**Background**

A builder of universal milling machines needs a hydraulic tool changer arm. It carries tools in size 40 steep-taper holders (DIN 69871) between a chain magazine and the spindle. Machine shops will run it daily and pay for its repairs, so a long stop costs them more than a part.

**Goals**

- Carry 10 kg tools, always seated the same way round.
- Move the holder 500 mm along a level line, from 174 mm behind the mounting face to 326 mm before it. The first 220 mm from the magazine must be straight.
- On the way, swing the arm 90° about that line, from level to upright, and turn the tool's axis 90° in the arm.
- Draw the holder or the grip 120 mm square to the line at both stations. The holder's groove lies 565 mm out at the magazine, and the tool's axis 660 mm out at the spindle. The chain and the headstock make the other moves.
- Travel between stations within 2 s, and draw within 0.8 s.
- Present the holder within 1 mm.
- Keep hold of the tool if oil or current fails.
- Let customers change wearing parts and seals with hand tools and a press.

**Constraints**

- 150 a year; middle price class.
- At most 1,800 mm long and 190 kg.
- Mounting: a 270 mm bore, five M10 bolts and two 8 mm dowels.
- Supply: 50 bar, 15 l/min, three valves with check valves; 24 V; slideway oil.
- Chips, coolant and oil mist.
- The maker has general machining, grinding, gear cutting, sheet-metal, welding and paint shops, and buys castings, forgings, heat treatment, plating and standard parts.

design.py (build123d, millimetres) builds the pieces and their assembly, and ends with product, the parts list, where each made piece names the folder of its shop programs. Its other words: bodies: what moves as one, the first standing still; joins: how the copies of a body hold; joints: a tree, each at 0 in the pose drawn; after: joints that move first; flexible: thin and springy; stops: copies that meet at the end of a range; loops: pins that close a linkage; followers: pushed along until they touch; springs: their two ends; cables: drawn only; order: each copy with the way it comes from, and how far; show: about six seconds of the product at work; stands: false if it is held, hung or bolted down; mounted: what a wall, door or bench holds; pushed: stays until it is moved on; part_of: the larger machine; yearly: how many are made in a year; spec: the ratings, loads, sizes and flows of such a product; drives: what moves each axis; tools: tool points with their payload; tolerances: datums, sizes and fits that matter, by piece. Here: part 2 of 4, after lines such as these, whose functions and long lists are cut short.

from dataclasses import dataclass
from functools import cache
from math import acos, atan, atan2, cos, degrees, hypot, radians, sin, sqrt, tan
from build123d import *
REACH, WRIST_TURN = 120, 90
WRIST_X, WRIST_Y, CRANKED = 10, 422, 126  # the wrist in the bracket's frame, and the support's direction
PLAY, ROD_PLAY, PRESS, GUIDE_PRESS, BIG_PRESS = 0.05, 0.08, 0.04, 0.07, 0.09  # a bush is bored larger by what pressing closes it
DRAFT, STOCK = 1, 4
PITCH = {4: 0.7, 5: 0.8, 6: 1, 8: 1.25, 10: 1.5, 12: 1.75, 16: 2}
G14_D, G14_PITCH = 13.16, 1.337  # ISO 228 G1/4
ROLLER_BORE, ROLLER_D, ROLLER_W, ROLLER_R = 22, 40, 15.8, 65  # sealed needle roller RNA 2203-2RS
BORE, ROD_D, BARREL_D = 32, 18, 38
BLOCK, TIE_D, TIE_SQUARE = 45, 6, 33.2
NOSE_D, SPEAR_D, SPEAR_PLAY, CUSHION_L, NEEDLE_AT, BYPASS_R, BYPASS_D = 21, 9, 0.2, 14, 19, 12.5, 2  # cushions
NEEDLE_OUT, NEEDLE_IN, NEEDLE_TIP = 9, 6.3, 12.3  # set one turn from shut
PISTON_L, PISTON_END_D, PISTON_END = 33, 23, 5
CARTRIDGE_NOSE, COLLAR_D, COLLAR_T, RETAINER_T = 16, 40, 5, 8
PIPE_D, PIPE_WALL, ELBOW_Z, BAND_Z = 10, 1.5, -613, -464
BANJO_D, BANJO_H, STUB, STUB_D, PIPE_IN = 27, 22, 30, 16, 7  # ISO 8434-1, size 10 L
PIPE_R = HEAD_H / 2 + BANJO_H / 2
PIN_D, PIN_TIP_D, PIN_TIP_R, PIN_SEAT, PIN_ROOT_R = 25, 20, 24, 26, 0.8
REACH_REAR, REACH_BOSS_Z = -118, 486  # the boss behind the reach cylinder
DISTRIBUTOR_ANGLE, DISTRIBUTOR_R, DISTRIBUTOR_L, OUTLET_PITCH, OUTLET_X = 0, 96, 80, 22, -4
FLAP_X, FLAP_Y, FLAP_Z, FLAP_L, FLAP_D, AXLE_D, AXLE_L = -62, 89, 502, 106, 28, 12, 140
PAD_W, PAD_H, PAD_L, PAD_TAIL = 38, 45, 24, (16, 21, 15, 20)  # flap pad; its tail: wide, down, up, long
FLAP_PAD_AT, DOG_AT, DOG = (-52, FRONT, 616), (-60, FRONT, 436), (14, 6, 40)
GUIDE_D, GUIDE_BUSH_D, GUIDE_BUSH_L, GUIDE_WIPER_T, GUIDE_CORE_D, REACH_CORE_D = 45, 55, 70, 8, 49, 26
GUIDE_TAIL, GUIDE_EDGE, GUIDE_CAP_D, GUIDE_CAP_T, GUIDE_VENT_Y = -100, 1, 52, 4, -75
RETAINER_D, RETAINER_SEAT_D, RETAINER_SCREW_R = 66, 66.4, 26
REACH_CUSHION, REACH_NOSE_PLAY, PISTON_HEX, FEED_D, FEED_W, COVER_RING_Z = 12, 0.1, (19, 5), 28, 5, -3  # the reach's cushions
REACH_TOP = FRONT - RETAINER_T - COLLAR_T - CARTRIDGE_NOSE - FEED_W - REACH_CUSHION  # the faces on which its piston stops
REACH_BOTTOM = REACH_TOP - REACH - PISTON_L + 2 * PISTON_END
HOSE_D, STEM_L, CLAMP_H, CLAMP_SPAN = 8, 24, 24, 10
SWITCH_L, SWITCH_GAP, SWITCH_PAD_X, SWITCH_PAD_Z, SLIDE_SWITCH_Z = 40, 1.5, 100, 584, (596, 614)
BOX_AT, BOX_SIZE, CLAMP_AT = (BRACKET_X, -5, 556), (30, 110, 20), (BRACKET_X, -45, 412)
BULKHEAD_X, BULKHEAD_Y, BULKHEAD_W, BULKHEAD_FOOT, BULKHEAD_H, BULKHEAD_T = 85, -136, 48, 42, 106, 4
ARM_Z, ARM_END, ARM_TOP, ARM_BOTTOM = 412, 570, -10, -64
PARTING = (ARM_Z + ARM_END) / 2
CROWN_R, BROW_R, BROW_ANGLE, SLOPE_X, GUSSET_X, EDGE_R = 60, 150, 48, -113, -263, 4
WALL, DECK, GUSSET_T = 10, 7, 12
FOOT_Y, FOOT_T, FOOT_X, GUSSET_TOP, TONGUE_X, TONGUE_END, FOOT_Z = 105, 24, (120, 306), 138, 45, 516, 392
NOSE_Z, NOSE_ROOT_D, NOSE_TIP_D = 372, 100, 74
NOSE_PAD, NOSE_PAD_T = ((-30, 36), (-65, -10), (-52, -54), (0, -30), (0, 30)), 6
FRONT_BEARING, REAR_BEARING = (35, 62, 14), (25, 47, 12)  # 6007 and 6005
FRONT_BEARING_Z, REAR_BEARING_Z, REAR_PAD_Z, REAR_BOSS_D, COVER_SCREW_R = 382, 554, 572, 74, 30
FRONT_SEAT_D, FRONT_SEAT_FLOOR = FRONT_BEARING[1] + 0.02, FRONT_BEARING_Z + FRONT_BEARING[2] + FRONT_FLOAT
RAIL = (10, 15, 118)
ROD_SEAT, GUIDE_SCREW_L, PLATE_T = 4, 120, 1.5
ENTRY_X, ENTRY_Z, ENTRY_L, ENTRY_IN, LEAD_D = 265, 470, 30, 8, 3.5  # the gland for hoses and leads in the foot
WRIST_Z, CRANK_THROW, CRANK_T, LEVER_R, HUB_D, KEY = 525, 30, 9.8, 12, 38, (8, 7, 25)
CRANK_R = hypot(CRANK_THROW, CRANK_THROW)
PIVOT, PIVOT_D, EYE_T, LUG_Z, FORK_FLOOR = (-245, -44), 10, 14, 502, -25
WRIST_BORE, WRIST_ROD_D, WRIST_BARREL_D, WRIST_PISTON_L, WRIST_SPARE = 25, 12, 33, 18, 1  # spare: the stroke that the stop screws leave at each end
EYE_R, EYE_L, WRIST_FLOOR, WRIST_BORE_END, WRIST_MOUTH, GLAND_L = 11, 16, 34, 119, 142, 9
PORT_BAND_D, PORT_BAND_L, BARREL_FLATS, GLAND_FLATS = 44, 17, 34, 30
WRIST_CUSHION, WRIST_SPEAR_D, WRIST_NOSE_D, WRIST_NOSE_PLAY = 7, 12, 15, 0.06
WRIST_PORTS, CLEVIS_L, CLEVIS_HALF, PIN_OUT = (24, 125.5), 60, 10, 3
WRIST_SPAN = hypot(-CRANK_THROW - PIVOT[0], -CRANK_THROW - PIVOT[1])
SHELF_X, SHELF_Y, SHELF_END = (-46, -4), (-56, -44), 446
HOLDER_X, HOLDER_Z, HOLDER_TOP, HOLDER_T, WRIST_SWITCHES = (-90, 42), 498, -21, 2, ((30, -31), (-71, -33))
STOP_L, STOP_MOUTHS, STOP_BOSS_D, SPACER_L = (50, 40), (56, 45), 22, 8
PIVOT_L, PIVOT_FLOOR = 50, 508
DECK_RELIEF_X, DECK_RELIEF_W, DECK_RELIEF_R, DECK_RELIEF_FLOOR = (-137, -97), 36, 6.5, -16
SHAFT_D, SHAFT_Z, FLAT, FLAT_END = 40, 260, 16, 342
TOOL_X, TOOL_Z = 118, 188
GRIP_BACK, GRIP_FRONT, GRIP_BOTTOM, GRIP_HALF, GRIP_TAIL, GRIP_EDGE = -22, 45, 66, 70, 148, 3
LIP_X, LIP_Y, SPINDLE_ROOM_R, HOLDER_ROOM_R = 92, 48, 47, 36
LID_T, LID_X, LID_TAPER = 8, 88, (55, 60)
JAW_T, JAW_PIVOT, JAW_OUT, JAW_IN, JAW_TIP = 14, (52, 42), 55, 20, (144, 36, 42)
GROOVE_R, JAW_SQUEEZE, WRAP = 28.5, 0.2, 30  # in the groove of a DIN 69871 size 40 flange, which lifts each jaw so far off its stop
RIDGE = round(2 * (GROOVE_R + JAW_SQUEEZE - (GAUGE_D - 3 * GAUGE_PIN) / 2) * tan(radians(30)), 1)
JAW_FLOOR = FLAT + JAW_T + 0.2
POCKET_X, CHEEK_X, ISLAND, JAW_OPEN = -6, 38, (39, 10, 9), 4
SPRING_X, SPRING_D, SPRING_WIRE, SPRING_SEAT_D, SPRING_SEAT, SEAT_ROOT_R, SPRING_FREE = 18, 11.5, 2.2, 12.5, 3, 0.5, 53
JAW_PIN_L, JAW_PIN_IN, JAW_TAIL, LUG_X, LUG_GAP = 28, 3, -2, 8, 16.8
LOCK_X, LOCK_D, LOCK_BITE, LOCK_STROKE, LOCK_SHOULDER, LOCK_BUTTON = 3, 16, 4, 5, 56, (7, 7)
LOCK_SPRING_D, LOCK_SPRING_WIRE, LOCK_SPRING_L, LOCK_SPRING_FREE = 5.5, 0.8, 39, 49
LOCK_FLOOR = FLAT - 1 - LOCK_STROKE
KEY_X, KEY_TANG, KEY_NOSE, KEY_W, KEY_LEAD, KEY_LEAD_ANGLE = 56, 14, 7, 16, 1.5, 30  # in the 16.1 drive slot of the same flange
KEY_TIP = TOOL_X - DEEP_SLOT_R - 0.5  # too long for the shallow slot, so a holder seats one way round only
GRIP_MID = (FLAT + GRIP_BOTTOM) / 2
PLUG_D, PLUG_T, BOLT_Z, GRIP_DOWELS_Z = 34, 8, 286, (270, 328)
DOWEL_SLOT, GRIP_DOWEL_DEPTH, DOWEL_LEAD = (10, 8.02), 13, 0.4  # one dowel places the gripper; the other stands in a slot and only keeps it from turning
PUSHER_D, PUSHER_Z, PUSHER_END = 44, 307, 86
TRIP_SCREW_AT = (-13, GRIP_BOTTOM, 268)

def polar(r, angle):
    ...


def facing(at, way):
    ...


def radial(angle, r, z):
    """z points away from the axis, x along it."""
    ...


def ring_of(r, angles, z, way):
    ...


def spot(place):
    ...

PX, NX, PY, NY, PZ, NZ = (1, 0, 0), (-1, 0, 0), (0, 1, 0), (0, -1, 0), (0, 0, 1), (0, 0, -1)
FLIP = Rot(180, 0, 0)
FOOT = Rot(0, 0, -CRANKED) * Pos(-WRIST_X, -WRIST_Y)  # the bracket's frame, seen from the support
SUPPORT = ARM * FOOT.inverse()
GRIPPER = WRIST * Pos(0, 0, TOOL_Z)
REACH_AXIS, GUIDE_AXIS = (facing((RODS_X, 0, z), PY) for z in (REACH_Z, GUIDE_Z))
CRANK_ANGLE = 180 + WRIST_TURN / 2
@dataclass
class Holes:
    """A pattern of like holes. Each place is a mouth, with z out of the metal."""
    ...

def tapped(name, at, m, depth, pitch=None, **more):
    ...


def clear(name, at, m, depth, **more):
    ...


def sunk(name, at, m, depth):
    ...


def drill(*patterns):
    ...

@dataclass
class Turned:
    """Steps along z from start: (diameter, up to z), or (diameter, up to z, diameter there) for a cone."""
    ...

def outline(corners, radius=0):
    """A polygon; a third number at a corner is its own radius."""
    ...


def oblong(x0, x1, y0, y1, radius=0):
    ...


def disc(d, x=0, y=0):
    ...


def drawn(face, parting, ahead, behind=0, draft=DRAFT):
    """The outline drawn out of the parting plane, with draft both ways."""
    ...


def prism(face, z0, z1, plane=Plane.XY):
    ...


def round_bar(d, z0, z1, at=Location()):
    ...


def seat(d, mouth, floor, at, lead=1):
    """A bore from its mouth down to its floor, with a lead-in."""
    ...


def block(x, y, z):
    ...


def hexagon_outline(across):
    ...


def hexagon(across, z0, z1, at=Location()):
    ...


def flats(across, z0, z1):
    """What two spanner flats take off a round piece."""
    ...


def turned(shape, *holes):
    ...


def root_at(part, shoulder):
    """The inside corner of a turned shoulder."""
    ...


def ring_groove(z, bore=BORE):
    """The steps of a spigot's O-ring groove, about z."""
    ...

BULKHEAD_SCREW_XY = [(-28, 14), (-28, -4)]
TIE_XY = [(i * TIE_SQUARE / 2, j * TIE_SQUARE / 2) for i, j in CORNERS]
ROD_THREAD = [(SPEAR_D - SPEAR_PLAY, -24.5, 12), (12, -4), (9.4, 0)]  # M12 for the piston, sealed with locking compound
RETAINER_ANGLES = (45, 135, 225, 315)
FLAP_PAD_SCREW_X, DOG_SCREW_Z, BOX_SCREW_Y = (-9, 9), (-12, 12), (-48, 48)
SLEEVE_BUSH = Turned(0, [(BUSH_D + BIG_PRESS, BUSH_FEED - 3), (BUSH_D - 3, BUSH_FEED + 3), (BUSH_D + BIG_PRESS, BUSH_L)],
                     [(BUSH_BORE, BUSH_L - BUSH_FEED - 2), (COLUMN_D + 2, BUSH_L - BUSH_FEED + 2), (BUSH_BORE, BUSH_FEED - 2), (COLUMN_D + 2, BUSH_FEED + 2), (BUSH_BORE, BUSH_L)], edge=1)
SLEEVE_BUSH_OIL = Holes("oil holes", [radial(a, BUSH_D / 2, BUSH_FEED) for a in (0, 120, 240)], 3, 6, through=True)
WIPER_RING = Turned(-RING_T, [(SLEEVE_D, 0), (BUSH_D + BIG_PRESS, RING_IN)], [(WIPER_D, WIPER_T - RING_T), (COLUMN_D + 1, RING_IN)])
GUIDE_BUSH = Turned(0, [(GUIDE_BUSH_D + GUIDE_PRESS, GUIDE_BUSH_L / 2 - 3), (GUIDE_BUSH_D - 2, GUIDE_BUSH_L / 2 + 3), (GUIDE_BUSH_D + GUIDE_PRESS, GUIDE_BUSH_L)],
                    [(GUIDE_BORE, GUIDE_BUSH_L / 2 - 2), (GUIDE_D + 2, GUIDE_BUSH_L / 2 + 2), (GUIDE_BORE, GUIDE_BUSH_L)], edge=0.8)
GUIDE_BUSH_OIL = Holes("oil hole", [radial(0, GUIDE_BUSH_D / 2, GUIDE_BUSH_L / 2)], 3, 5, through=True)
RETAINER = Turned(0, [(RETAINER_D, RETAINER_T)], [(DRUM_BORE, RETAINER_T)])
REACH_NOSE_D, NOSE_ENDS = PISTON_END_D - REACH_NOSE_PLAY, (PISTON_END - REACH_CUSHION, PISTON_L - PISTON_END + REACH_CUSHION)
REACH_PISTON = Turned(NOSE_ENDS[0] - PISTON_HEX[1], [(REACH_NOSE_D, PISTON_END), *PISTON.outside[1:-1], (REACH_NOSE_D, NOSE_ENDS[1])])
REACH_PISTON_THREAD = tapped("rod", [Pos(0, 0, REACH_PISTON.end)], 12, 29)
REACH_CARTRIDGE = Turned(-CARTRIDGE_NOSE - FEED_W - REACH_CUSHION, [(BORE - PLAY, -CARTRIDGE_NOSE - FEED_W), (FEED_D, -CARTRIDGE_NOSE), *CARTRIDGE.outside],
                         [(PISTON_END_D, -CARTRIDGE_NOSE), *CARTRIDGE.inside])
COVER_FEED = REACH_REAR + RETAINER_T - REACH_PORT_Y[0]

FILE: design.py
END_COVER = Turned(REACH_REAR + RETAINER_T - REACH_BOTTOM,
                   [(BORE - PLAY, COVER_FEED - FEED_W / 2), (FEED_D, COVER_FEED + FEED_W / 2), *ring_groove(COVER_RING_Z), (BORE - PLAY, 0), (RETAINER_D, RETAINER_T)],
                   [(PISTON_END_D, COVER_FEED + FEED_W / 2 + 1), (0, RETAINER_T)])
CARTRIDGE_FEEDS, COVER_FEEDS = (Holes("feed holes", [radial(a, FEED_D / 2, z) for a in (0, 180)], 4, 4, through=True) for z in (-CARTRIDGE_NOSE - FEED_W / 2, COVER_FEED))
RETAINER_SCREWS = sunk("screws", ring_of(RETAINER_SCREW_R, RETAINER_ANGLES, RETAINER_T, PZ), 5, RETAINER_T)
FLAP_ROLLER = Turned(0.5, [(FLAP_D, FLAP_L - 0.5)], edge=1)
FLAP_ROLLER_BORE = Holes("axle", [Pos(0, 0, FLAP_ROLLER.end)], AXLE_D + 0.2, FLAP_L - 1, through=True)
FLAP_PAD_SCREW = clear("screw", [facing((FLAP_PAD_SCREW_X[1], PAD_H, 1), PY)], 8, PAD_H, seat=(15, 9))
DOG_SCREWS = sunk("screws", [Pos(x, 0, DOG[1]) for x in DOG_SCREW_Z], 4, DOG[1])


def make_sleeve_bush():
    return turned(SLEEVE_BUSH, SLEEVE_BUSH_OIL)


def make_wiper_ring():
    return turned(WIPER_RING)


def make_guide_bush():
    return turned(GUIDE_BUSH, GUIDE_BUSH_OIL)


def make_retainer():
    return turned(RETAINER, RETAINER_SCREWS)


def make_reach_cartridge():
    return turned(REACH_CARTRIDGE, CARTRIDGE_FEEDS)


def make_reach_piston():
    with BuildPart() as part:
        revolve(REACH_PISTON.section(), Axis.Z)
        add(prism(disc(BORE) - hexagon_outline(PISTON_HEX[0]), REACH_PISTON.start, NOSE_ENDS[0]), mode=Mode.SUBTRACT)
        drill(REACH_PISTON_THREAD)
    return part.part


def make_end_cover():
    return turned(END_COVER, RETAINER_SCREWS, COVER_FEEDS)


def make_flap_roller():
    return turned(FLAP_ROLLER, FLAP_ROLLER_BORE)


def flap_pad_outline():
    """Seen along x, as (y, z): the pad, and the tail that hooks over the ledge and keeps the axle in."""
    _, down, up, long = PAD_TAIL
    half = PAD_L / 2
    return outline([(0, -half), (PAD_H, -half, 1), (PAD_H, half, 1), (up, half, 3), (up, half + long, 1), (-down, half + long, 1), (-down, half + 1.1), (0, half + 1.1, 2.5)])


def pad_outline():
    return outline([(0, -PAD_L / 2), (PAD_H, -PAD_L / 2, 1), (PAD_H, PAD_L / 2, 1), (0, PAD_L / 2)])


def make_flap_pad():
    with BuildPart() as part:
        extrude(Plane.YZ * pad_outline(), PAD_W / 2, both=True)
        extrude(Plane.YZ.offset(-PAD_W / 2) * flap_pad_outline(), PAD_TAIL[0], PX)
        drill(FLAP_PAD_SCREW)
    return part.part


def make_trip_dog():
    with BuildPart() as part:
        extrude(oblong(-DOG[2] / 2, DOG[2] / 2, -DOG[0] / 2, DOG[0] / 2), DOG[1])
        drill(DOG_SCREWS)
    return part.part


BULKHEAD_PORTS = [(y, z) for z in (27, 49, 71) for y in (12, -12)] + [(12, 93)]  # four hoses, two leads, oil
BULKHEAD_HOLES = [clear("screws", [Pos(x, y, BULKHEAD_T) for x, y in BULKHEAD_SCREW_XY], 6, BULKHEAD_T),
                  Holes("unions", [facing((0, y, z), PX) for y, z in BULKHEAD_PORTS], 12.5, BULKHEAD_T, through=True)]


def angle_section(foot, height, t):
    """A bent angle, as (x, z): the foot lies on z = 0 toward -x, the outside of the leg on x = 0."""
    return outline([(-foot, 0), (0, 0, 2 * t), (0, height), (-t, height), (-t, t, t), (-foot, t)])


def make_bulkhead():
    with BuildPart() as part:
        add(prism(angle_section(BULKHEAD_FOOT, BULKHEAD_H, BULKHEAD_T), -BULKHEAD_W / 2, BULKHEAD_W / 2, Plane.XZ))
        drill(*BULKHEAD_HOLES)
    return part.part


# ================================================================ cranked support: parted half-way along the wrist's axis
MIDDLE = Plane.XY.offset(PARTING)
HALF = (ARM_END - ARM_Z) / 2
BROW_CENTRE = polar(CROWN_R - BROW_R, BROW_ANGLE)
SLOPE_ANGLE = degrees(atan2(ARM_TOP, SLOPE_X)) + 360 - degrees(acos(CROWN_R / hypot(SLOPE_X, ARM_TOP)))
PLATE_X, PLATE_SCREW_X, PLATE_SCREW_Z = (-412, 86), (60, -90, -230, -370), (ARM_Z + 5.5, ARM_END - 5.5)
HOLDER_SCREW_X, HOLDER_SCREW_Z, RAIL_SCREW_Z = (-37, -13), 436, (-45, 45)
RAIL_AT = (TONGUE_X, FOOT_Y + 1 + RAIL[1] / 2, (FOOT_Z + TONGUE_END) / 2)
STOP_TIPS = [Pos(0, 0, WRIST_Z) * Rot(0, 0, CRANK_ANGLE + turn) * facing((CRANK_R, way * LEVER_R, 0), (0, way, 0)) for turn, way in ((0, -1), (WRIST_TURN, 1))]
STOP_HOLES = tapped("stop screws", [tip * Pos(0, 0, out) for tip, out in zip(STOP_TIPS, STOP_MOUTHS)], 8, STOP_BOSS_D, through=True)
GREASE_HOLE = Holes("grease hole", [radial(35, CROWN_R, ARM_Z + 16)], 3, WALL + 2, through=True)
# Both rods stand in seats of the foot and are screwed to it from behind: the guide rod by a screw down its bore, the reach rod by its piston's hexagon.
ROD_THREADS = [tapped(name, [FOOT * axis * Pos(0, 0, FOOT_Y + ROD_SEAT) * FLIP], m, FOOT_T - ROD_SEAT, through=True)
               for name, axis, m in (("guide rod's screw", GUIDE_AXIS, 16), ("reach rod's stud", REACH_AXIS, 12))]
ENTRY = FOOT * Location(Plane((ENTRY_X, FOOT_Y, ENTRY_Z), x_dir=PZ, z_dir=NY))
ENTRY_THREAD = tapped("gland", [ENTRY], 32, 12, 1.5)
ENTRY_BORE = Holes("gland's passage", [ENTRY], ENTRY_THREAD.drill, FOOT_T + 1, through=True)
PIVOT_HOLE = Holes("cylinder's pivot", [Pos(*PIVOT, ARM_END)], PIVOT_D, ARM_END - PIVOT_FLOOR, reamed=True)
RAIL_HOLES = tapped("trip rail", [FOOT * facing((*RAIL_AT[:2], RAIL_AT[2] + z), NX) for z in RAIL_SCREW_Z], 5, 12)
SUPPORT_HOLES = [PIVOT_HOLE, tapped("pivot's plug", PIVOT_HOLE.at, 12, 15, sink=13),
                 tapped("bottom plate", [facing((x, ARM_BOTTOM, z), NY) for x in PLATE_SCREW_X for z in PLATE_SCREW_Z], 4, 10),
                 tapped("switch holder", [facing((x, SHELF_Y[0], HOLDER_SCREW_Z), NY) for x in HOLDER_SCREW_X], 5, SHELF_Y[1] - SHELF_Y[0] + 1, through=True),
                 tapped("bearing cover", ring_of(COVER_SCREW_R, RETAINER_ANGLES, REAR_PAD_Z, PZ), 5, 12)]


def in_support(x, y):
    return spot(FOOT * Pos(x, y))[:2]


def foot_at(y, level):
    """Where the foot's plane y crosses a level of the support."""
    (x0, y0), (x1, y1) = in_support(0, y), in_support(100, y)
    return x0 + (x1 - x0) * (level - y0) / (y1 - y0), level


def housing_outline(wall, deck, bottom, rest, radius):
    """Brow, crown and slope, set in by wall; the arm's top, set in by deck; then the rest of the corners."""
    crown, brow, top = CROWN_R - wall, BROW_R - wall, ARM_TOP - deck
    toe = (BROW_CENTRE[0] + sqrt(brow ** 2 - (bottom - BROW_CENTRE[1]) ** 2), bottom)
    valley = ((crown - top * sin(radians(SLOPE_ANGLE))) / cos(radians(SLOPE_ANGLE)), top)
    with BuildSketch() as sketch:
        with BuildLine():
            RadiusArc(toe, polar(crown, BROW_ANGLE), -brow)
            RadiusArc(polar(crown, BROW_ANGLE), polar(crown, SLOPE_ANGLE), -crown)
            Polyline(polar(crown, SLOPE_ANGLE), valley, *rest, toe)
        make_face()
        for x, y in (valley, toe, *rest):
            fillet(sketch.vertices().sort_by_distance((x, y, 0))[0], radius)
    return sketch.face()


def foot_outline(start, t=FOOT_T):
    low = ARM_BOTTOM - STOCK
    return outline([in_support(start, FOOT_Y - STOCK), in_support(FOOT_X[1], FOOT_Y - STOCK), foot_at(FOOT_Y + t, low), in_support(start, FOOT_Y + t)], 5)


def gusset_room(proud):
    """Between the two gussets, and standing proud of them."""
    rise = tan(radians(DRAFT)) * (HALF - GUSSET_T)
    root = foot_at(FOOT_Y + FOOT_T - rise, ARM_TOP - rise)
    corners = [(*root, 8), (GUSSET_X + 15, root[1]), (GUSSET_X + 15, ARM_TOP + proud), in_support(GUSSET_TOP - proud, FOOT_Y + FOOT_T + proud),
               in_support(GUSSET_TOP - proud, FOOT_Y + FOOT_T - rise)]
    room = prism(outline(corners), ARM_Z + GUSSET_T, ARM_END - GUSSET_T)
    return room.fillet(EDGE_R, [e for e in room.edges().filter_by(Plane.XY) if abs(e.center().Y - root[1]) < 0.01 or abs(e.center().X - root[0]) < 12])


@cache
def support_skin():
    """The outside as cast, with stock on the faces that are machined."""
    low, back = ARM_BOTTOM - STOCK, FOOT_Y + FOOT_T
    corners = [(GUSSET_X, ARM_TOP), in_support(GUSSET_TOP, back), in_support(GUSSET_TOP - 12, FOOT_Y + 2), foot_at(FOOT_Y + 2, ARM_BOTTOM + 14), foot_at(back - 2, low)]
    with BuildPart() as part:
        add(drawn(housing_outline(0, 0, low, corners, 7), MIDDLE, HALF, HALF))
        fillet(part.faces().sort_by(Axis.Z)[0].edges() + part.faces().sort_by(Axis.Z)[-1].edges(), EDGE_R)
        add(gusset_room(20), mode=Mode.SUBTRACT)
        add(drawn(foot_outline(FOOT_X[0]), MIDDLE, HALF, PARTING - FOOT_Z))
        add(drawn(foot_outline(TONGUE_X - STOCK), MIDDLE, TONGUE_END - PARTING, PARTING - FOOT_Z))
        add(Solid.make_cone(NOSE_TIP_D / 2 - 1, NOSE_ROOT_D / 2, ARM_Z - NOSE_Z + 3, Plane((0, 0, NOSE_Z - 3))))
        fillet(part.edges().filter_by(GeomType.CIRCLE).filter_by(lambda e: abs(e.radius - NOSE_ROOT_D / 2) < 0.01), 5)
        add(drawn(outline(NOSE_PAD, 6), Plane.XY.offset(ARM_Z), 0, NOSE_PAD_T, draft=10))
        add(drawn(disc(REAR_BOSS_D + 2), Plane.XY.offset(ARM_END), REAR_PAD_Z - ARM_END + 3, draft=10))
    return part.part


@cache
def support_room(prints=0):
    """The core: the hollow, open below, with both bearing bores."""
    low, inner = ARM_BOTTOM - STOCK - 30, HALF - WALL
    corners = [foot_at(FOOT_Y + FOOT_T, ARM_TOP - DECK), foot_at(FOOT_Y + FOOT_T, ARM_BOTTOM + 4), (foot_at(FOOT_Y + FOOT_T, ARM_BOTTOM + 4)[0], low)]
    far, near = Plane.XY.offset(ARM_END - WALL), Plane.XY.offset(ARM_Z + WALL)
    with BuildPart() as part:
        add(drawn(housing_outline(WALL, DECK, low, corners, 8), MIDDLE, inner, inner))
        fillet(part.faces().sort_by(Axis.Z)[0].edges() + part.faces().sort_by(Axis.Z)[-1].edges(), EDGE_R)
        add(drawn(disc(REAR_BOSS_D), far, 0, ARM_END - WALL - REAR_BEARING_Z + 6, draft=3), mode=Mode.SUBTRACT)
        add(drawn(oblong(PIVOT[0] - 15, PIVOT[0] + 14, PIVOT[1] - 14, ARM_TOP, 8), far, 0, ARM_END - WALL - LUG_Z), mode=Mode.SUBTRACT)
        add(drawn(oblong(*SHELF_X, SHELF_Y[0] - 3, SHELF_Y[1], 3), near, SHELF_END - ARM_Z - WALL), mode=Mode.SUBTRACT)
        for mouth in STOP_HOLES.at:
            add(drawn(disc(STOP_BOSS_D, *spot(mouth * Pos(0, 0, -9))[:2]), far, 0, ARM_END - WALL - WRIST_Z + 10), mode=Mode.SUBTRACT)
        add(round_bar(FRONT_BEARING[1] - 8, NOSE_Z - 3 - prints, ARM_Z + WALL + 1))
        add(round_bar(REAR_BEARING[1] - 6, REAR_BEARING_Z - 8, REAR_PAD_Z + 3 + prints))
    return part.part


def fork_outline():
    """The slot in the lug that takes the wrist cylinder's eye."""
    return oblong(PIVOT[0] - 24, PIVOT[0] + 24, WRIST_Z - EYE_T / 2 - 0.1, WRIST_Z + EYE_T / 2 + 0.1, 6.5)


def deck_relief_outline():
    """Milled into the deck from below, so that the wrist cylinder's port band and gland swing clear of the cast face."""
    return oblong(*DECK_RELIEF_X, WRIST_Z - DECK_RELIEF_W / 2, WRIST_Z + DECK_RELIEF_W / 2, DECK_RELIEF_R)


def make_support():
    with BuildPart() as part:
        add(support_skin())
        add(support_room(), mode=Mode.SUBTRACT)
        add(block((-500, 100), (ARM_BOTTOM, 200), (NOSE_Z, REAR_PAD_Z)), mode=Mode.INTERSECT)
        add(block((0, 400), (0, FOOT_Y), (NOSE_Z, REAR_PAD_Z)).moved(FOOT), mode=Mode.SUBTRACT)
        add(block((0, TONGUE_X), (0, FOOT_Y + FOOT_T + 1), (NOSE_Z, REAR_PAD_Z)).moved(FOOT), mode=Mode.SUBTRACT)
        faced = [block((SHELF_X[0] - 2, SHELF_X[1] + 2), (ARM_BOTTOM, SHELF_Y[0]), (ARM_Z + WALL, SHELF_END + 1)),
                 prism(fork_outline(), -FORK_FLOOR, -ARM_BOTTOM, Plane.XZ),
                 prism(deck_relief_outline(), -DECK_RELIEF_FLOOR, -ARM_BOTTOM, Plane.XZ),
                 seat(FRONT_SEAT_D, NOSE_Z, FRONT_SEAT_FLOOR, Location()), seat(REAR_BEARING[1], REAR_PAD_Z, REAR_BEARING_Z, Location()),
                 *[seat(d, FOOT_Y, FOOT_Y + ROD_SEAT, FOOT * axis, 0.5) for d, axis in ((GUIDE_D, GUIDE_AXIS), (ROD_D, REACH_AXIS))]]
        add(faced, mode=Mode.SUBTRACT)
        drill(*SUPPORT_HOLES, STOP_HOLES, GREASE_HOLE, *ROD_THREADS, RAIL_HOLES, ENTRY_BORE, ENTRY_THREAD)
    return part.part


GUIDE_ROD = Turned(GUIDE_TAIL, [(GUIDE_D - PLAY, FOOT_Y + ROD_SEAT)], edge=GUIDE_EDGE)
GUIDE_SCREW = clear("foot screw", [facing((0, 0, GUIDE_TAIL), NZ)], 16, GUIDE_ROD.end - GUIDE_TAIL, seat=(26, FOOT_Y + FOOT_T - 1 - GUIDE_SCREW_L - GUIDE_TAIL))
REACH_ROD_L = FOOT_Y + ROD_SEAT - (REACH_TOP - REACH + REACH_CUSHION)
REACH_ROD = Turned(-26, [*ROD_THREAD, (ROD_D - ROD_PLAY, REACH_ROD_L), (9.4, REACH_ROD_L + 3), (12, REACH_ROD_L + 18), (12, REACH_ROD_L + 19, 10)],
                   threads=((12, PITCH[12], -26, -4), (12, PITCH[12], REACH_ROD_L + 19, REACH_ROD_L + 3)))  # both ends are set with locking compound
RAIL_SCREWS = clear("screws", [Pos(x, 0, RAIL[0]) for x in RAIL_SCREW_Z], 5, RAIL[0], seat=(10, 5.5))
BEARING_COVER = Turned(REAR_BEARING_Z + REAR_BEARING[2] - REAR_PAD_Z, [(REAR_BEARING[1] - PLAY, 0), (REAR_BOSS_D - 2, 10)], [(40, 7), (0, 10)])
BEARING_COVER_SCREWS = sunk("screws", ring_of(COVER_SCREW_R, RETAINER_ANGLES, BEARING_COVER.end, PZ), 5, BEARING_COVER.end)


def make_guide_rod():
    return turned(GUIDE_ROD, GUIDE_SCREW)


def make_reach_rod():
    return turned(REACH_ROD)


def make_trip_rail():
    with BuildPart() as part:
        extrude(oblong(-RAIL[2] / 2, RAIL[2] / 2, -RAIL[1] / 2, RAIL[1] / 2), RAIL[0])
        drill(RAIL_SCREWS)
    return part.part


def make_bearing_cover():
    return turned(BEARING_COVER, BEARING_COVER_SCREWS)


def plate_outline():
    return oblong(*PLATE_X, ARM_Z + 1, ARM_END - 1, 5)


PLATE = SUPPORT * Pos(0, ARM_BOTTOM) * Location(Plane.XZ)
PLATE_SCREWS = clear("screws", [Pos(x, z, PLATE_T) for x in PLATE_SCREW_X for z in PLATE_SCREW_Z], 4, PLATE_T)


def make_bottom_plate():
    with BuildPart() as part:
        extrude(plate_outline(), PLATE_T)
        drill(PLATE_SCREWS)
    return part.part


HOLDER = Location(Plane((0, SHELF_Y[0] - HOLDER_T, HOLDER_Z), x_dir=PZ, z_dir=PY))
HOLDER_FOOT, HOLDER_H = HOLDER_Z - HOLDER_SCREW_Z + 9, HOLDER_TOP - SHELF_Y[0] + HOLDER_T
HOLDER_SCREWS = clear("screws", [facing((HOLDER_SCREW_Z - HOLDER_Z, x, 0), NZ) for x in HOLDER_SCREW_X], 5, HOLDER_T)
HOLDER_SWITCHES = Holes("switches", [facing((0, x, y - SHELF_Y[0] + HOLDER_T), PX) for x, y in WRIST_SWITCHES], 8.4, HOLDER_T, through=True)


def make_switch_holder():
    with BuildPart() as part:
        add(prism(angle_section(HOLDER_FOOT, HOLDER_H, HOLDER_T), -HOLDER_X[1], -HOLDER_X[0], Plane.XZ))
        drill(HOLDER_SCREWS, HOLDER_SWITCHES)
    return part.part


# ================================================================ wrist cylinder and crank; the cylinder's z runs from its pivot
# Both ports are in the barrel, so the gland may stop at any angle. A spear on the piston and a nose on the rod cushion the two ends.
GLAND_THREAD, GLAND_SEAT, GLAND_GROOVE_D = (28, 1.5), (28.2, 3.5), 25  # the O-ring seals in the plain seat before the thread
RELIEF_Z, PORT_BAND_Z = ([WRIST_PORTS[1] + side * long / 2 for side in (-1, 1)] for long in (8, PORT_BAND_L))
WRIST_BARREL = Turned(-EYE_R, [(2 * EYE_R + 2, EYE_L), (WRIST_BARREL_D, PORT_BAND_Z[0]), (PORT_BAND_D, PORT_BAND_Z[1]), (WRIST_BARREL_D, WRIST_MOUTH)],
                      [(0, WRIST_FLOOR), (WRIST_BORE, WRIST_BORE_END), (WRIST_BORE, RELIEF_Z[0], GLAND_THREAD[0] - GLAND_THREAD[1]),  # the lead-in for the piston's seal
                       (GLAND_THREAD[0] + 0.4, RELIEF_Z[1]), (GLAND_THREAD[0], WRIST_MOUTH - GLAND_SEAT[1]), (GLAND_SEAT[0], WRIST_MOUTH)],
                      threads=((*GLAND_THREAD, WRIST_MOUTH - GLAND_SEAT[1], RELIEF_Z[1]),))
BARREL_PORTS = [tapped(name, [radial(0, d / 2, z)], 8, depth, 1, through=True, seat=(13, 1.5))
                for name, d, z, depth in zip(("floor's port", "rod's port"), (WRIST_BARREL_D, PORT_BAND_D), WRIST_PORTS, (12.5, 10))]
WRIST_BARREL_HOLES = [*BARREL_PORTS, Holes("pivot", [facing((EYE_T / 2, 0, 0), PX)], PIVOT_D + PLAY, EYE_T, reamed=True, through=True)]
WRIST_FEED = Holes("cushion bore", [Pos(0, 0, WRIST_FLOOR)], WRIST_SPEAR_D, WRIST_FLOOR - WRIST_PORTS[0] + 4, reamed=True, sink=WRIST_SPEAR_D)
GLAND_END = WRIST_MOUTH + GLAND_L
WRIST_GLAND = Turned(WRIST_FLOOR + WRIST_PISTON_L + 2 * (CRANK_THROW + WRIST_SPARE),
                     [(WRIST_BORE - 0.03, RELIEF_Z[1] - 1), (WRIST_BORE - 0.03, RELIEF_Z[1] + 0.5, GLAND_THREAD[0]), (GLAND_THREAD[0], WRIST_MOUTH - 3), (GLAND_GROOVE_D, WRIST_MOUTH), (WRIST_BARREL_D, GLAND_END)],
                     [(WRIST_NOSE_D, RELIEF_Z[1] - 1), (WRIST_ROD_D, GLAND_END - 7), (16, GLAND_END - 3), (WRIST_ROD_D, GLAND_END)],
                     threads=((*GLAND_THREAD, RELIEF_Z[1] - 1, WRIST_MOUTH - 3),))
GLAND_FEEDS = Holes("feed holes", [radial(a, WRIST_BORE / 2, WRIST_PORTS[1]) for a in (0, 180)], 3, 6, through=True)
GLAND_FLATS_L = GLAND_L - 2
CLEVIS_Z = WRIST_SPAN - CLEVIS_L
WRIST_ROD_L = round(CLEVIS_Z - WRIST_FLOOR - WRIST_PISTON_L - WRIST_SPARE, 1)
WRIST_PISTON = Turned(-WRIST_PISTON_L - WRIST_CUSHION, [(WRIST_SPEAR_D - ROD_PLAY, -WRIST_PISTON_L), (WRIST_BORE - PLAY, -11), (21, -7), (WRIST_BORE - PLAY, 0)])
WRIST_PISTON_THREAD = tapped("rod", [Location()], 8, 16)  # piston and clevis are set with locking compound
WRIST_ROD = Turned(-14, [(6.2, -13.1, 8), (8, -3), (6, 0), (WRIST_NOSE_D - WRIST_NOSE_PLAY, WRIST_CUSHION), (WRIST_ROD_D - ROD_PLAY, WRIST_ROD_L),
                         (7.7, WRIST_ROD_L + 3), (10, WRIST_ROD_L + 16), (10, WRIST_ROD_L + 17, 8)],
                   threads=((8, PITCH[8], -14, -3), (10, PITCH[10], WRIST_ROD_L + 17, WRIST_ROD_L + 3)))
SPACER = Turned(0, [(31, SPACER_L)], [(REAR_BEARING[0] + 0.1, SPACER_L)], edge=0.3)
HUB_L = REAR_BEARING_Z - SPACER_L - WRIST_Z
CRANK_PIN = Holes("clevis pin", [Pos(CRANK_R, 0, CRANK_T / 2)], PIVOT_D, CRANK_T, reamed=True, through=True)
CRANK_BORE = Holes("cross-arm", [Pos(0, 0, HUB_L)], REAR_BEARING[0], HUB_L + CRANK_T / 2, reamed=True, through=True)
KEYWAY_TOP = REAR_BEARING[0] / 2 + 3.3  # DIN 6885


def make_wrist_barrel():
    with BuildPart() as part:
        revolve(WRIST_BARREL.section(), Axis.Z)
        for side in (-1, 1):
            add(block(sorted((side * EYE_T / 2, side * WRIST_BARREL_D)), (-WRIST_BARREL_D, WRIST_BARREL_D), (-EYE_R, EYE_L)), mode=Mode.SUBTRACT)
        add(flats(BARREL_FLATS, *PORT_BAND_Z), mode=Mode.SUBTRACT)
        drill(*WRIST_BARREL_HOLES, WRIST_FEED)
    return part.part


def make_wrist_gland():
    with BuildPart() as part:
        revolve(WRIST_GLAND.section(), Axis.Z)
        add(flats(GLAND_FLATS, GLAND_END - GLAND_FLATS_L, GLAND_END), mode=Mode.SUBTRACT)
        drill(GLAND_FEEDS)
    return part.part


def make_wrist_piston():
    return turned(WRIST_PISTON, WRIST_PISTON_THREAD)


def make_spacer():
    return turned(SPACER)


def make_wrist_rod():
    return turned(WRIST_ROD)


def crank_outline():
    with BuildSketch() as sketch:
        Circle(HUB_D / 2)
        SlotCenterPoint((CRANK_R / 2 + 2, 0), (CRANK_R + 4, 0), 2 * LEVER_R)
        fillet(sketch.vertices().filter_by(lambda v: 5 < v.X < HUB_D / 2), 8)
    return sketch.face()


def make_crank():
    with BuildPart() as part:
        extrude(crank_outline(), CRANK_T / 2, both=True)
        add(round_bar(HUB_D, 0, HUB_L))
        drill(CRANK_BORE, CRANK_PIN)
        add(block((0, KEYWAY_TOP), (-KEY[0] / 2, KEY[0] / 2), (-CRANK_T, HUB_L)), mode=Mode.SUBTRACT)
    return part.part


# ================================================================ cross-arm and gripper
SHAFT_END = REAR_BEARING_Z + REAR_BEARING[2] - 0.5
CROSS_ARM = Turned(SHAFT_Z, [(SHAFT_D, FRONT_BEARING_Z), (FRONT_BEARING[0] + 0.01, FRONT_BEARING_Z + FRONT_BEARING[2] + 1), (32, WRIST_Z - CRANK_T / 2),
                             (REAR_BEARING[0] - 0.02, REAR_BEARING_Z), (REAR_BEARING[0], SHAFT_END)], edge=0.8)
SHAFT_END_THREAD = tapped("end screw", [Pos(0, 0, SHAFT_END)], 8, 18)
CROSS_ARM_HOLES = [tapped("gripper bolt", [facing((0, FLAT, BOLT_Z), PY)], 10, 21),
                   Holes("gripper dowels", [facing((0, FLAT, z), PY) for z in GRIP_DOWELS_Z], 8, 12, reamed=True),
                   tapped("catch pusher", [facing((SHAFT_D / 2, 0, PUSHER_Z), PX)], 12, 24, seat=(25, SHAFT_D / 2 - FLAT))]
KEY_SEAT = radial(CRANK_ANGLE + CRANKED, REAR_BEARING[0] / 2 - 4, WRIST_Z + 8)
END_WASHER = Turned(0, [(31, 6)])
END_WASHER_SCREW = sunk("screw", [Pos(0, 0, END_WASHER.end)], 8, END_WASHER.end)
PUSHER = Turned(FLAT - 17, [(9.6, FLAT - 15.8, 12), (12, FLAT - 3.5), (9.4, FLAT), (24, 24), (PUSHER_D, PUSHER_END - 5), (PUSHER_D, PUSHER_END, PUSHER_D - 10)],
                edge=1, threads=((12, PITCH[12], FLAT - 17, FLAT - 3.5),))


def key_outline():
    with BuildSketch() as sketch:
        SlotOverall(KEY[2], KEY[0])
    return sketch.face()


def make_cross_arm():
    with BuildPart() as part:
        revolve(CROSS_ARM.section(), Axis.Z)
        add(block((-SHAFT_D, SHAFT_D), (FLAT, SHAFT_D), (SHAFT_Z, FLAT_END)), mode=Mode.SUBTRACT)
        add(prism(key_outline(), 0, KEY[1], Plane(KEY_SEAT)), mode=Mode.SUBTRACT)
        drill(*CROSS_ARM_HOLES, SHAFT_END_THREAD)
    return part.part


def make_end_washer():
    return turned(END_WASHER, END_WASHER_SCREW)


def make_catch_pusher():
    return turned(PUSHER)


PLAN = Plane.XZ  # the gripper seen along the tool: outlines are (x, z), heights are -y
LID_SCREW_XZ = [(ISLAND[0], 0), (18, 62.5), (18, -62.5)]
JAW_PIN_XZ = [(JAW_PIVOT[0], side * JAW_PIVOT[1]) for side in (1, -1)]
GRIP_BOLT = clear("bolt", [facing((0, GRIP_BOTTOM, BOLT_Z - TOOL_Z), PY)], 10, GRIP_BOTTOM - FLAT, seat=(18, 12))

TRIP_SCREW = tapped("trip screw", [facing((*TRIP_SCREW_AT[:2], TRIP_SCREW_AT[2] - TOOL_Z), PY)], 8, 16)
KEY_SCREW = clear("key's screw", [facing((GRIP_BACK, GRIP_MID, 0), NX)], 6, KEY_X - GRIP_BACK, seat=(12, 58))
LOCK_HOLE = Holes("lock pin", [facing((LOCK_X, JAW_FLOOR, 0), NY)], LOCK_BUTTON[0], GRIP_BOTTOM - JAW_FLOOR, reamed=True, through=True, seat=(10, LOCK_SHOULDER - JAW_FLOOR))
BODY_HOLES = [GRIP_BOLT, KEY_SCREW, TRIP_SCREW,
              Holes("dowel", [facing((0, FLAT, GRIP_DOWELS_Z[0] - TOOL_Z), NY)], 8, GRIP_DOWEL_DEPTH, reamed=True),
              Holes("jaw pins", [facing((x, JAW_FLOOR, z), NY) for x, z in JAW_PIN_XZ], PIVOT_D, FLAT - JAW_PIN_IN + JAW_PIN_L - JAW_FLOOR, reamed=True),
              tapped("lid", [facing((x, FLAT, z), NY) for x, z in LID_SCREW_XZ], 5, 11)]
BACK_RECESSES = ((0, PLUG_D, PLUG_T), (-54, 22, 8))  # z, diameter, depth
BACK_SLOT, RELIEF = (64, 24, 5, 5), (84, 10, 14)  # z, long, wide, deep; from z, deep, wide


def body_outline():
    with BuildSketch() as sketch:
        add(outline([(GRIP_BACK, -GRIP_HALF), (LIP_X, -GRIP_HALF, 3), (LIP_X, GRIP_HALF, 3), (-GRIP_BACK, GRIP_HALF, 12), (-GRIP_BACK, GRIP_TAIL, 3), (GRIP_BACK, GRIP_TAIL)]))
        with Locations((TOOL_X, 0)):
            Circle(SPINDLE_ROOM_R, mode=Mode.SUBTRACT)
    return sketch.face()


def jaw_pocket():
    far = LIP_X + 20
    with BuildSketch() as sketch:
        add(outline([(POCKET_X, -JAW_OUT, 5), (CHEEK_X, -JAW_OUT), (CHEEK_X, -far), (far, -far), (far, far), (CHEEK_X, far), (CHEEK_X, JAW_OUT), (POCKET_X, JAW_OUT, 5)]))
        with Locations((ISLAND[0], 0)):
            SlotCenterToCenter(2 * ISLAND[1], 2 * ISLAND[2], rotation=90, mode=Mode.SUBTRACT)
    return sketch.face()


def back_slot():
    with BuildSketch() as sketch:
        with Locations((GRIP_MID - 4, BACK_SLOT[0])):
            SlotOverall(BACK_SLOT[1], BACK_SLOT[2])
    return sketch.face()


def dowel_slot():
    with BuildSketch() as sketch:
        with Locations((0, GRIP_DOWELS_Z[1] - TOOL_Z)):
            SlotOverall(*DOWEL_SLOT, rotation=90)
    return sketch.face()


def relief_outline():
    return oblong(FLAT - 10, FLAT + RELIEF[2], RELIEF[0], GRIP_TAIL + 10, 4.5)


def make_gripper_body():
    with BuildPart() as part:
        add(prism(body_outline(), -GRIP_BOTTOM, -FLAT, PLAN))
        add(block((GRIP_FRONT, TOOL_X), (LIP_Y, GRIP_BOTTOM), (-GRIP_TAIL, GRIP_TAIL)), mode=Mode.SUBTRACT)
        rim = part.faces().sort_by(Axis.Y)[-1].edges()
        chamfer([rim.sort_by(Axis.X)[0], rim.sort_by(Axis.Z)[0]], GRIP_EDGE)
        add(prism(jaw_pocket(), -JAW_FLOOR, -FLAT, PLAN), mode=Mode.SUBTRACT)
        add(block((KEY_X, TOOL_X), (FLAT, GRIP_BOTTOM), (-KEY_W / 2, KEY_W / 2)), mode=Mode.SUBTRACT)
        add(prism(relief_outline(), GRIP_BACK, GRIP_BACK + RELIEF[1], Plane.YZ), mode=Mode.SUBTRACT)
        for z, d, depth in BACK_RECESSES:
            add(seat(d, 0, depth, facing((GRIP_BACK, GRIP_MID, z), PX), 0.5), mode=Mode.SUBTRACT)
        add(prism(back_slot(), GRIP_BACK, GRIP_BACK + BACK_SLOT[3], Plane.YZ), mode=Mode.SUBTRACT)
        add(prism(dowel_slot(), -FLAT - GRIP_DOWEL_DEPTH, -FLAT, PLAN), mode=Mode.SUBTRACT)
        chamfer(part.edges(Select.LAST).group_by(Axis.Y)[0], DOWEL_LEAD)
        drill(*BODY_HOLES, LOCK_HOLE)
    return part.part


LID = GRIPPER * Pos(0, FLAT) * Location(PLAN)
LID_SCREWS = sunk("screws", [Pos(x, z, LID_T) for x, z in LID_SCREW_XZ], 5, LID_T)
# The jaw pins are tight in the body alone: the lid slips over their ends.
LID_SEATS = [*[(Pos(x, z), PIVOT_D + PLAY, JAW_PIN_IN + 0.5) for x, z in JAW_PIN_XZ], (Pos(LOCK_X, 0), LOCK_D, FLAT - LOCK_FLOOR)]  # place, diameter, depth


def lid_outline():
    side = [(GRIP_BACK, GRIP_HALF, 2), (LID_TAPER[0], GRIP_HALF, 10), (LID_X, LID_TAPER[1], 6)]
    with BuildSketch() as sketch:
        add(outline([(x, -z, r) for x, z, r in side] + side[::-1]))
        with Locations((TOOL_X, 0)):
            Circle(HOLDER_ROOM_R, mode=Mode.SUBTRACT)
    return sketch.face()


def make_gripper_lid():
    with BuildPart() as part:
        extrude(lid_outline(), LID_T)
        drill(LID_SCREWS)
        add([seat(d, 0, depth, at, 0.3) for at, d, depth in LID_SEATS], mode=Mode.SUBTRACT)
    return part.part


JAW_Y = (FLAT + JAW_FLOOR) / 2
JAWS = [GRIPPER * Pos(0, JAW_Y) * Rot(90 * side, 0, 0) for side in (1, -1)]
JAW_PIN = Holes("pivot", [Pos(*JAW_PIVOT, JAW_T / 2)], PIVOT_D + 0.1, JAW_T, reamed=True, through=True)
BEVEL_R = GROOVE_R + (JAW_T - RIDGE) / 2 * tan(radians(60))


def jaw_outline():
    heel, crest, nose = (Vector(TOOL_X, 0) + Vector(*polar(GROOVE_R, a)) for a in (140, 90, 90 - WRAP))
    lug = [(JAW_TAIL, LUG_GAP / 2), (LUG_X, LUG_GAP / 2)]  # bears on the lock pin
    with BuildSketch() as sketch:
        with BuildLine():
            Polyline(nose, JAW_TIP[:2], JAW_TIP[::2], (100, JAW_OUT), (JAW_TAIL, JAW_OUT), *lug, (LUG_X, JAW_IN), (heel.X - 8, JAW_IN), heel)
            ThreePointArc(heel, crest, nose)
        make_face()
        for at, r in (((JAW_TAIL, JAW_OUT), 6), (lug[0], 2), (lug[1], 2), ((LUG_X, JAW_IN), 3.5), ((100, JAW_OUT), 30), (JAW_TIP[:2], 2), (JAW_TIP[::2], 2), (nose, 3)):
            fillet(sketch.vertices().sort_by_distance(Vector(at))[0], r)
    return sketch.face()


def make_jaw():
    with BuildPart() as part:
        extrude(jaw_outline(), JAW_T / 2, both=True)
        for side in (1, -1):
            add(Solid.make_cone(GROOVE_R, BEVEL_R, (JAW_T - RIDGE) / 2, Plane((TOOL_X, 0, side * RIDGE / 2), z_dir=(0, 0, side))), mode=Mode.SUBTRACT)
        add(round_bar(SPRING_SEAT_D, 0, SPRING_SEAT, facing((SPRING_X, JAW_IN, 0), PY)), mode=Mode.SUBTRACT)
        fillet(part.faces().filter_by(Plane.XZ).sort_by_distance((SPRING_X, JAW_IN + SPRING_SEAT, 0))[0].edges(), SEAT_ROOT_R)
        drill(JAW_PIN)
    return part.part


SPRING_L = 2 * (JAW_IN + SPRING_SEAT)
KEY_THREAD = tapped("screw", [facing((KEY_X, GRIP_MID, 0), NX)], 6, KEY_TANG, through=True)


def make_jaw_spring():
    return turned(Turned(0, [(SPRING_D, SPRING_L)], [(SPRING_D - 2 * SPRING_WIRE, SPRING_L)], edge=0))


# The lock pin's head stands between the jaws' lugs, so that a tool can't leave in transit. At the magazine and at either spindle
# a ramp of the machine presses its button: the head sinks into the lid, and the lugs are free to close on its stem
LOCK = GRIPPER * facing((LOCK_X, 0, 0), PY)
LOCK_PIN = Turned(LOCK_FLOOR + LOCK_STROKE, [(LOCK_D - 0.1, FLAT + LOCK_BITE), (9, LOCK_SHOULDER - 1), (9, LOCK_SHOULDER, LOCK_BUTTON[0] - 0.1),
                                             (LOCK_BUTTON[0] - 0.1, GRIP_BOTTOM + LOCK_BUTTON[1] - 1.5), (LOCK_BUTTON[0] - 0.1, GRIP_BOTTOM + LOCK_BUTTON[1], LOCK_BUTTON[0] - 3)], edge=0.4)
LOCK_SPRING_BORE = Holes("spring", [facing((0, 0, LOCK_PIN.start), NZ)], LOCK_SPRING_D + 0.5, LOCK_SPRING_L - LOCK_STROKE)


def make_lock_pin():
    with BuildPart() as part:
        revolve(LOCK_PIN.section(), Axis.Z)
        fillet(root_at(part, FLAT + LOCK_BITE), PIN_ROOT_R)
        drill(LOCK_SPRING_BORE)
    return part.part


def make_lock_spring():
    return turned(Turned(0, [(LOCK_SPRING_D, LOCK_SPRING_L)], [(LOCK_SPRING_D - 2 * LOCK_SPRING_WIRE, LOCK_SPRING_L)], edge=0))


def tool_key_outline():
    top, tang = FLAT + 0.5, KEY_X + KEY_TANG
    return outline([(KEY_X, top), (KEY_TIP, top, 1.5), (KEY_TIP, top + KEY_NOSE, 1.5), (tang, top + KEY_NOSE, 5), (tang, LIP_Y), (KEY_X, LIP_Y)])


def make_tool_key():
    half, lead = (KEY_W - PLAY) / 2, KEY_TIP - KEY_LEAD / tan(radians(KEY_LEAD_ANGLE))
    with BuildPart() as part:
        extrude(tool_key_outline(), half, both=True)
        for side in (1, -1):  # lead-ins that find the drive slot
            add(prism(outline([(lead, side * half), (KEY_TIP, side * half), (KEY_TIP, side * (half - KEY_LEAD))]), -LIP_Y, -FLAT, PLAN), mode=Mode.SUBTRACT)
        drill(KEY_THREAD)
    return part.part


# ================================================================ standard parts
HEADS = {4: (7, 3), 5: (8.5, 4), 6: (10, 5), 8: (13, 6), 10: (16, 8), 16: (24, 14)}  # ISO 4762: head, key
FLATS = {5: 8, 6: 10, 8: 13, 10: 16, 12: 18}


def bought(*solids, less=()):
    with BuildPart() as part:
        for solid in solids:
            add(solid)
        for solid in less:
            add(solid, mode=Mode.SUBTRACT)
    return part.part


def shank(m, length, top=0):
    return turned(Turned(-length, [(m - 1.2, 0.6 - length, m), (m, top)], edge=0))


def chamfered_hexagon(across, z0, z1, at=Location()):
    c = across * 0.06
    return (hexagon(across, z0, z1) & turned(Turned(z0, [(across, z0 + c, across * 1.16), (across * 1.16, z1 - c), (across * 1.16, z1, across)], edge=0))).solid().moved(at)


@cache
def cap_screw(m, length):
    d, key = HEADS[m]
    return bought(shank(m, length), turned(Turned(0, [(d, 0.9 * m), (d, m, 0.9 * d)], edge=0)), less=[hexagon(key, 0.45 * m, m)])


@cache
def sunk_screw(m, length):
    return bought(shank(m, length, -0.62 * m), Solid.make_cone(m / 2, 1.12 * m, 0.62 * m, Plane((0, 0, -0.62 * m))), less=[hexagon(0.62 * m, -0.4 * m, 0)])


@cache
def button_screw(m, length):
    return bought(shank(m, length), turned(Turned(0, [(1.9 * m, 0.1 * m), (1.9 * m, 0.35 * m, 1.5 * m), (1.5 * m, 0.55 * m, 0.8 * m)], edge=0)), less=[hexagon(0.6 * m, 0.2 * m, m)])


@cache
def hex_bolt(m, length):
    return bought(shank(m, length), chamfered_hexagon(FLATS[m], 0, {8: 5.3, 10: 6.4}[m]))


@cache
def set_screw(m, length):
    return bought(shank(m, length), less=[hexagon(m / 2, -5, 0)])


@cache
def nut(m, height, collar=0):
    return bought(chamfered_hexagon(FLATS[m], 0, height), *[round_bar(1.4 * m, height, height + collar)] * bool(collar), less=[round_bar(m, 0, height + collar)])


@cache
def ring(bore, d, height):
    return bought(round_bar(d, 0, height), less=[round_bar(bore, 0, height)])


@cache
def guide_ring():
    return bought(ring(29, BORE - PLAY, 3.8), less=[block((0, BORE), (-1, 1), (0, 4))])


@cache
def dowel(d, length):
    return turned(Turned(0, [(d, length)], edge=d / 10))


def pull_dowel():
    return bought(dowel(PIVOT_D + 0.01, PIVOT_L), less=[round_bar(5, PIVOT_L - 16, PIVOT_L)])  # m6


ENTRY_WAYS = [Pos(4.6, 0), Pos(-4.6, 0), Pos(0, 7), Pos(0, -7)]  # two hoses, two leads


def line_gland():
    dome = turned(Turned(0, [(33, ENTRY_L - 6), (33, ENTRY_L, 24)], edge=0))
    return bought(round_bar(ENTRY_THREAD.d, -ENTRY_IN, 0), chamfered_hexagon(36, 0, 6), chamfered_hexagon(36, 11, 21), dome,
                  less=[round_bar(22, -ENTRY_IN, 10), *[round_bar(d, 0, ENTRY_L, at) for d, at in zip((HOSE_D, HOSE_D, LEAD_D, LEAD_D), ENTRY_WAYS)]])


@cache
def o_ring(bore, cord):
    return bought(Solid.make_torus((bore + cord) / 2, cord / 2))


def cam_roller():
    # Needles, cage and seals are drawn with the ring, and its slight crown is left flat
    return turned(Turned(-ROLLER_W / 2, [(ROLLER_D, ROLLER_W / 2)], [(ROLLER_BORE + 0.04, ROLLER_W / 2)], edge=0.7))


def grease_nipple():
    head = turned(Turned(3, [(6, 6, 4), (4, 7.5, 6.5), (6.5, 8.5), (6.5, 10.5, 4)], edge=0))
    return bought(shank(6, 5.5), chamfered_hexagon(7, 0, 3), head, less=[round_bar(2, -6, 9)])


def cup(d, height, floor):
    return turned(Turned(0, [(d, height)], [(0, floor), (d - 2 * floor, height)]))


def bearing_ring(size, outer):
    # Balls, cage and seals are drawn with the outer ring
    bore, d, width = size
    split = bore + (d - bore) * 0.32
    return ring(split + 0.1, d, width) if outer else ring(bore, split, width)


def pipe_stub(at, length=STUB):
    """An M16 x 1.5 stub along z, and its bores."""
    return [round_bar(13, 0, length - 10, at), round_bar(STUB_D, length - 11, length, at)], [round_bar(PIPE_D, length - PIPE_IN, length, at), round_bar(7, 0, length, at)]


@cache
def banjo():
    metal, bores = pipe_stub(facing((0, 0, BANJO_H / 2), PX))
    return bought(round_bar(BANJO_D, 0, BANJO_H), *metal, less=[round_bar(G14_D + 0.1, 0, BANJO_H), round_bar(18, 6, BANJO_H - 6), *bores])


@cache
def banjo_bolt():
    head = turned(Turned(BANJO_H, [(BANJO_D + 1, BANJO_H + 6)], edge=1))
    return bought(head, round_bar(G14_D, -8.5, BANJO_H), less=[hexagon(8, BANJO_H + 1, BANJO_H + 6), round_bar(7, -9, BANJO_H - 7), round_bar(5, -8, 8, facing((0, 0, BANJO_H / 2), PX))])


def elbow():
    (one, bores), (two, more) = pipe_stub(Location(), STUB - 8), pipe_stub(facing((0, 0, 0), PY), STUB - 2)
    return bought(prism(outline([(-10, -11, 6), (14, -11), (14, 10.5), (-10, 10.5)], 2), -8, 8, Plane.YZ), *one, *two, less=[*bores, *more, Solid.make_sphere(3.6)])


@cache
def union_nut():
    return bought(chamfered_hexagon(19, -9, 9), less=[round_bar(STUB_D, -9, 0), round_bar(PIPE_D, 0, 9)])


def band():
    """A strap drawn round the tie rods and the pipe, with its lock."""
    hull = [(x, y, TIE_D / 2) for x, y in (TIE_XY[k] for k in (1, 0, 2))] + [(PIPE_R, 0, PIPE_D / 2), (*TIE_XY[3], TIE_D / 2)]

    def round_them(more):
        edges, legs = [], []
        for (x0, y0, r0), (x1, y1, r1) in zip(hull, hull[1:] + hull[:1]):
            a = degrees(atan2(y1 - y0, x1 - x0)) - degrees(acos((r0 - r1) / hypot(x1 - x0, y1 - y0)))
            legs.append([Vector(x, y) + Vector(*polar(r + more, a)) for x, y, r in ((x0, y0, r0), (x1, y1, r1))])
        for (a, b), (c, _) in zip(legs, legs[1:] + legs[:1]):
            edges += [Edge.make_line(a, b), Edge.make_tangent_arc(b, b - a, c)]
        return Face(Wire(edges))

    lock = block((-5, 5), (PIPE_D / 2 + 0.5, PIPE_D / 2 + 7), (-5, 5)).moved(Pos(PIPE_R, 0) * Rot(0, 0, -47) * Pos(-8, 0.6))
    return bought(prism(round_them(1.3), -4.5, 4.5), lock, less=[prism(round_them(0), -6, 6)])


@cache
def needle():
    """Its taper stands in the seat behind the bypass, and throttles it."""
    stem = BYPASS_D - PLAY
    return bought(turned(Turned(-NEEDLE_TIP, [(1.3, 1.8 - NEEDLE_TIP, stem), (stem, -NEEDLE_IN), (5, NEEDLE_OUT)], edge=0)), less=[hexagon(2.5, NEEDLE_OUT - 2.5, NEEDLE_OUT)])


@cache
def hose_stem(m):
    return bought(round_bar(m, 2 - m, 0), chamfered_hexagon(m + 3, 0, 6), round_bar(10.5, 6, STEM_L), less=[round_bar(4, -m, STEM_L)])


@cache
def oil_elbow():
    return bought(round_bar(8, -6, 0), chamfered_hexagon(12, 0, 6), round_bar(11, 6, 22), hexagon(10, 0, 15, facing((0, 0, 15), PX)),
                  less=[round_bar(3, -6, 16), round_bar(3, 0, 15, facing((0, 0, 15), PX))])


@cache
def switch():
    return bought(round_bar(8, 0, SWITCH_L - 5), round_bar(6, SWITCH_L - 5, SWITCH_L))


@cache
def bulkhead_union():
    return bought(round_bar(12, -20, 18), chamfered_hexagon(17, 0, 5), less=[round_bar(4, -20, 18)])


@cache
def bulkhead_socket():
    return bought(round_bar(12, -15, 10), round_bar(16, 0, 4), round_bar(8, 10, 18), block((-1, 1), (4, 5), (-15, -8)), less=[round_bar(8.4, -15, -7)])


OUTLETS = [facing((OUTLET_X + k * OUTLET_PITCH, 0, 16), NY) for k in (-1, 0, 1)]
INLET = Pos(DISTRIBUTOR_L / 2 - 7, 0, 24)
FOOT_OUTLET = Holes("outlet", [facing((OUTLET_X, 0, 0), NZ)], 3, 10, seat=(7, 1.1))
DISTRIBUTOR_SCREWS = clear("screws", [Pos(OUTLET_X + x, 0, 24) for x in (-OUTLET_PITCH / 2, OUTLET_PITCH / 2)], 5, 24)


def distributor():
    valves = [s for at in OUTLETS for s in (round_bar(11, 0, 30, at), hexagon(12, 22, 29, at), round_bar(7, 30, 38, at), hexagon(10, 38, 47, at))]
    return bought(block((-DISTRIBUTOR_L / 2, DISTRIBUTOR_L / 2), (-9, 9), (0, 24)), *valves, hexagon(11, 0, 5, INLET), round_bar(10, 5, 16, INLET),
                  round_bar(8, 0, 13, INLET * facing((0, 0, 11), NY)), chamfered_hexagon(14, 0, 7, facing((-DISTRIBUTOR_L / 2, 0, 14), NX)),
                  less=[holes.cutter().moved(at) for holes in (DISTRIBUTOR_SCREWS, FOOT_OUTLET) for at in holes.at])


BOX = Location(Plane(BOX_AT, x_dir=NZ, z_dir=PX))
BOX_SOCKETS = [Pos(0, y, BOX_SIZE[2]) for y in range(-35, 36, 14)]
BOX_OUTLETS = [facing((-BOX_SIZE[0] / 2, y, 10), NX) for y in (-24, -40)]
BOX_SCREWS = clear("screws", [Pos(0, y, BOX_SIZE[2]) for y in BOX_SCREW_Y], 4, BOX_SIZE[2])


def junction_box():
    w, long, h = BOX_SIZE
    return bought(prism(oblong(-w / 2, w / 2, -long / 2, long / 2, 4), 0, h), *[round_bar(9, 0, 14, at) for at in BOX_SOCKETS], *[hexagon(11, 0, 10, at) for at in BOX_OUTLETS],
                  less=[BOX_SCREWS.cutter().moved(at) for at in BOX_SCREWS.at])


CLAMP = Location(Plane(CLAMP_AT, x_dir=PY, z_dir=PX))


def hose_clamp():
    return bought(block((-18, 18), (-14, 14), (0, CLAMP_H)),
                  less=[round_bar(6.6, 0, CLAMP_H), *[round_bar(HOSE_D, -15, 15, facing((x, 0, CLAMP_H / 2), PY)) for x in (-CLAMP_SPAN, CLAMP_SPAN)]])


def clevis():
    """DIN 71752 G 10 x 40, standing on its threaded end."""
    pin = facing((0, 0, CLEVIS_L), PX)
    half, tip = CLEVIS_HALF, CLEVIS_L + 12
    return bought(round_bar(18, 0, 15), prism(outline([(-half, 15), (half, 15), (half, tip, 7), (-half, tip, 7)]), -half, half, Plane.YZ),
                  less=[block((-half / 2, half / 2), (-half, half), (20, tip)), round_bar(10, 0, 20), round_bar(PIVOT_D, -half, half, pin)])


def clevis_pin():
    return turned(Turned(-CLEVIS_HALF - PIN_OUT, [(PIVOT_D - PLAY, -CLEVIS_HALF - 1.15), (8, -CLEVIS_HALF - 0.1), (PIVOT_D - PLAY, CLEVIS_HALF), (14, CLEVIS_HALF + 2)]))
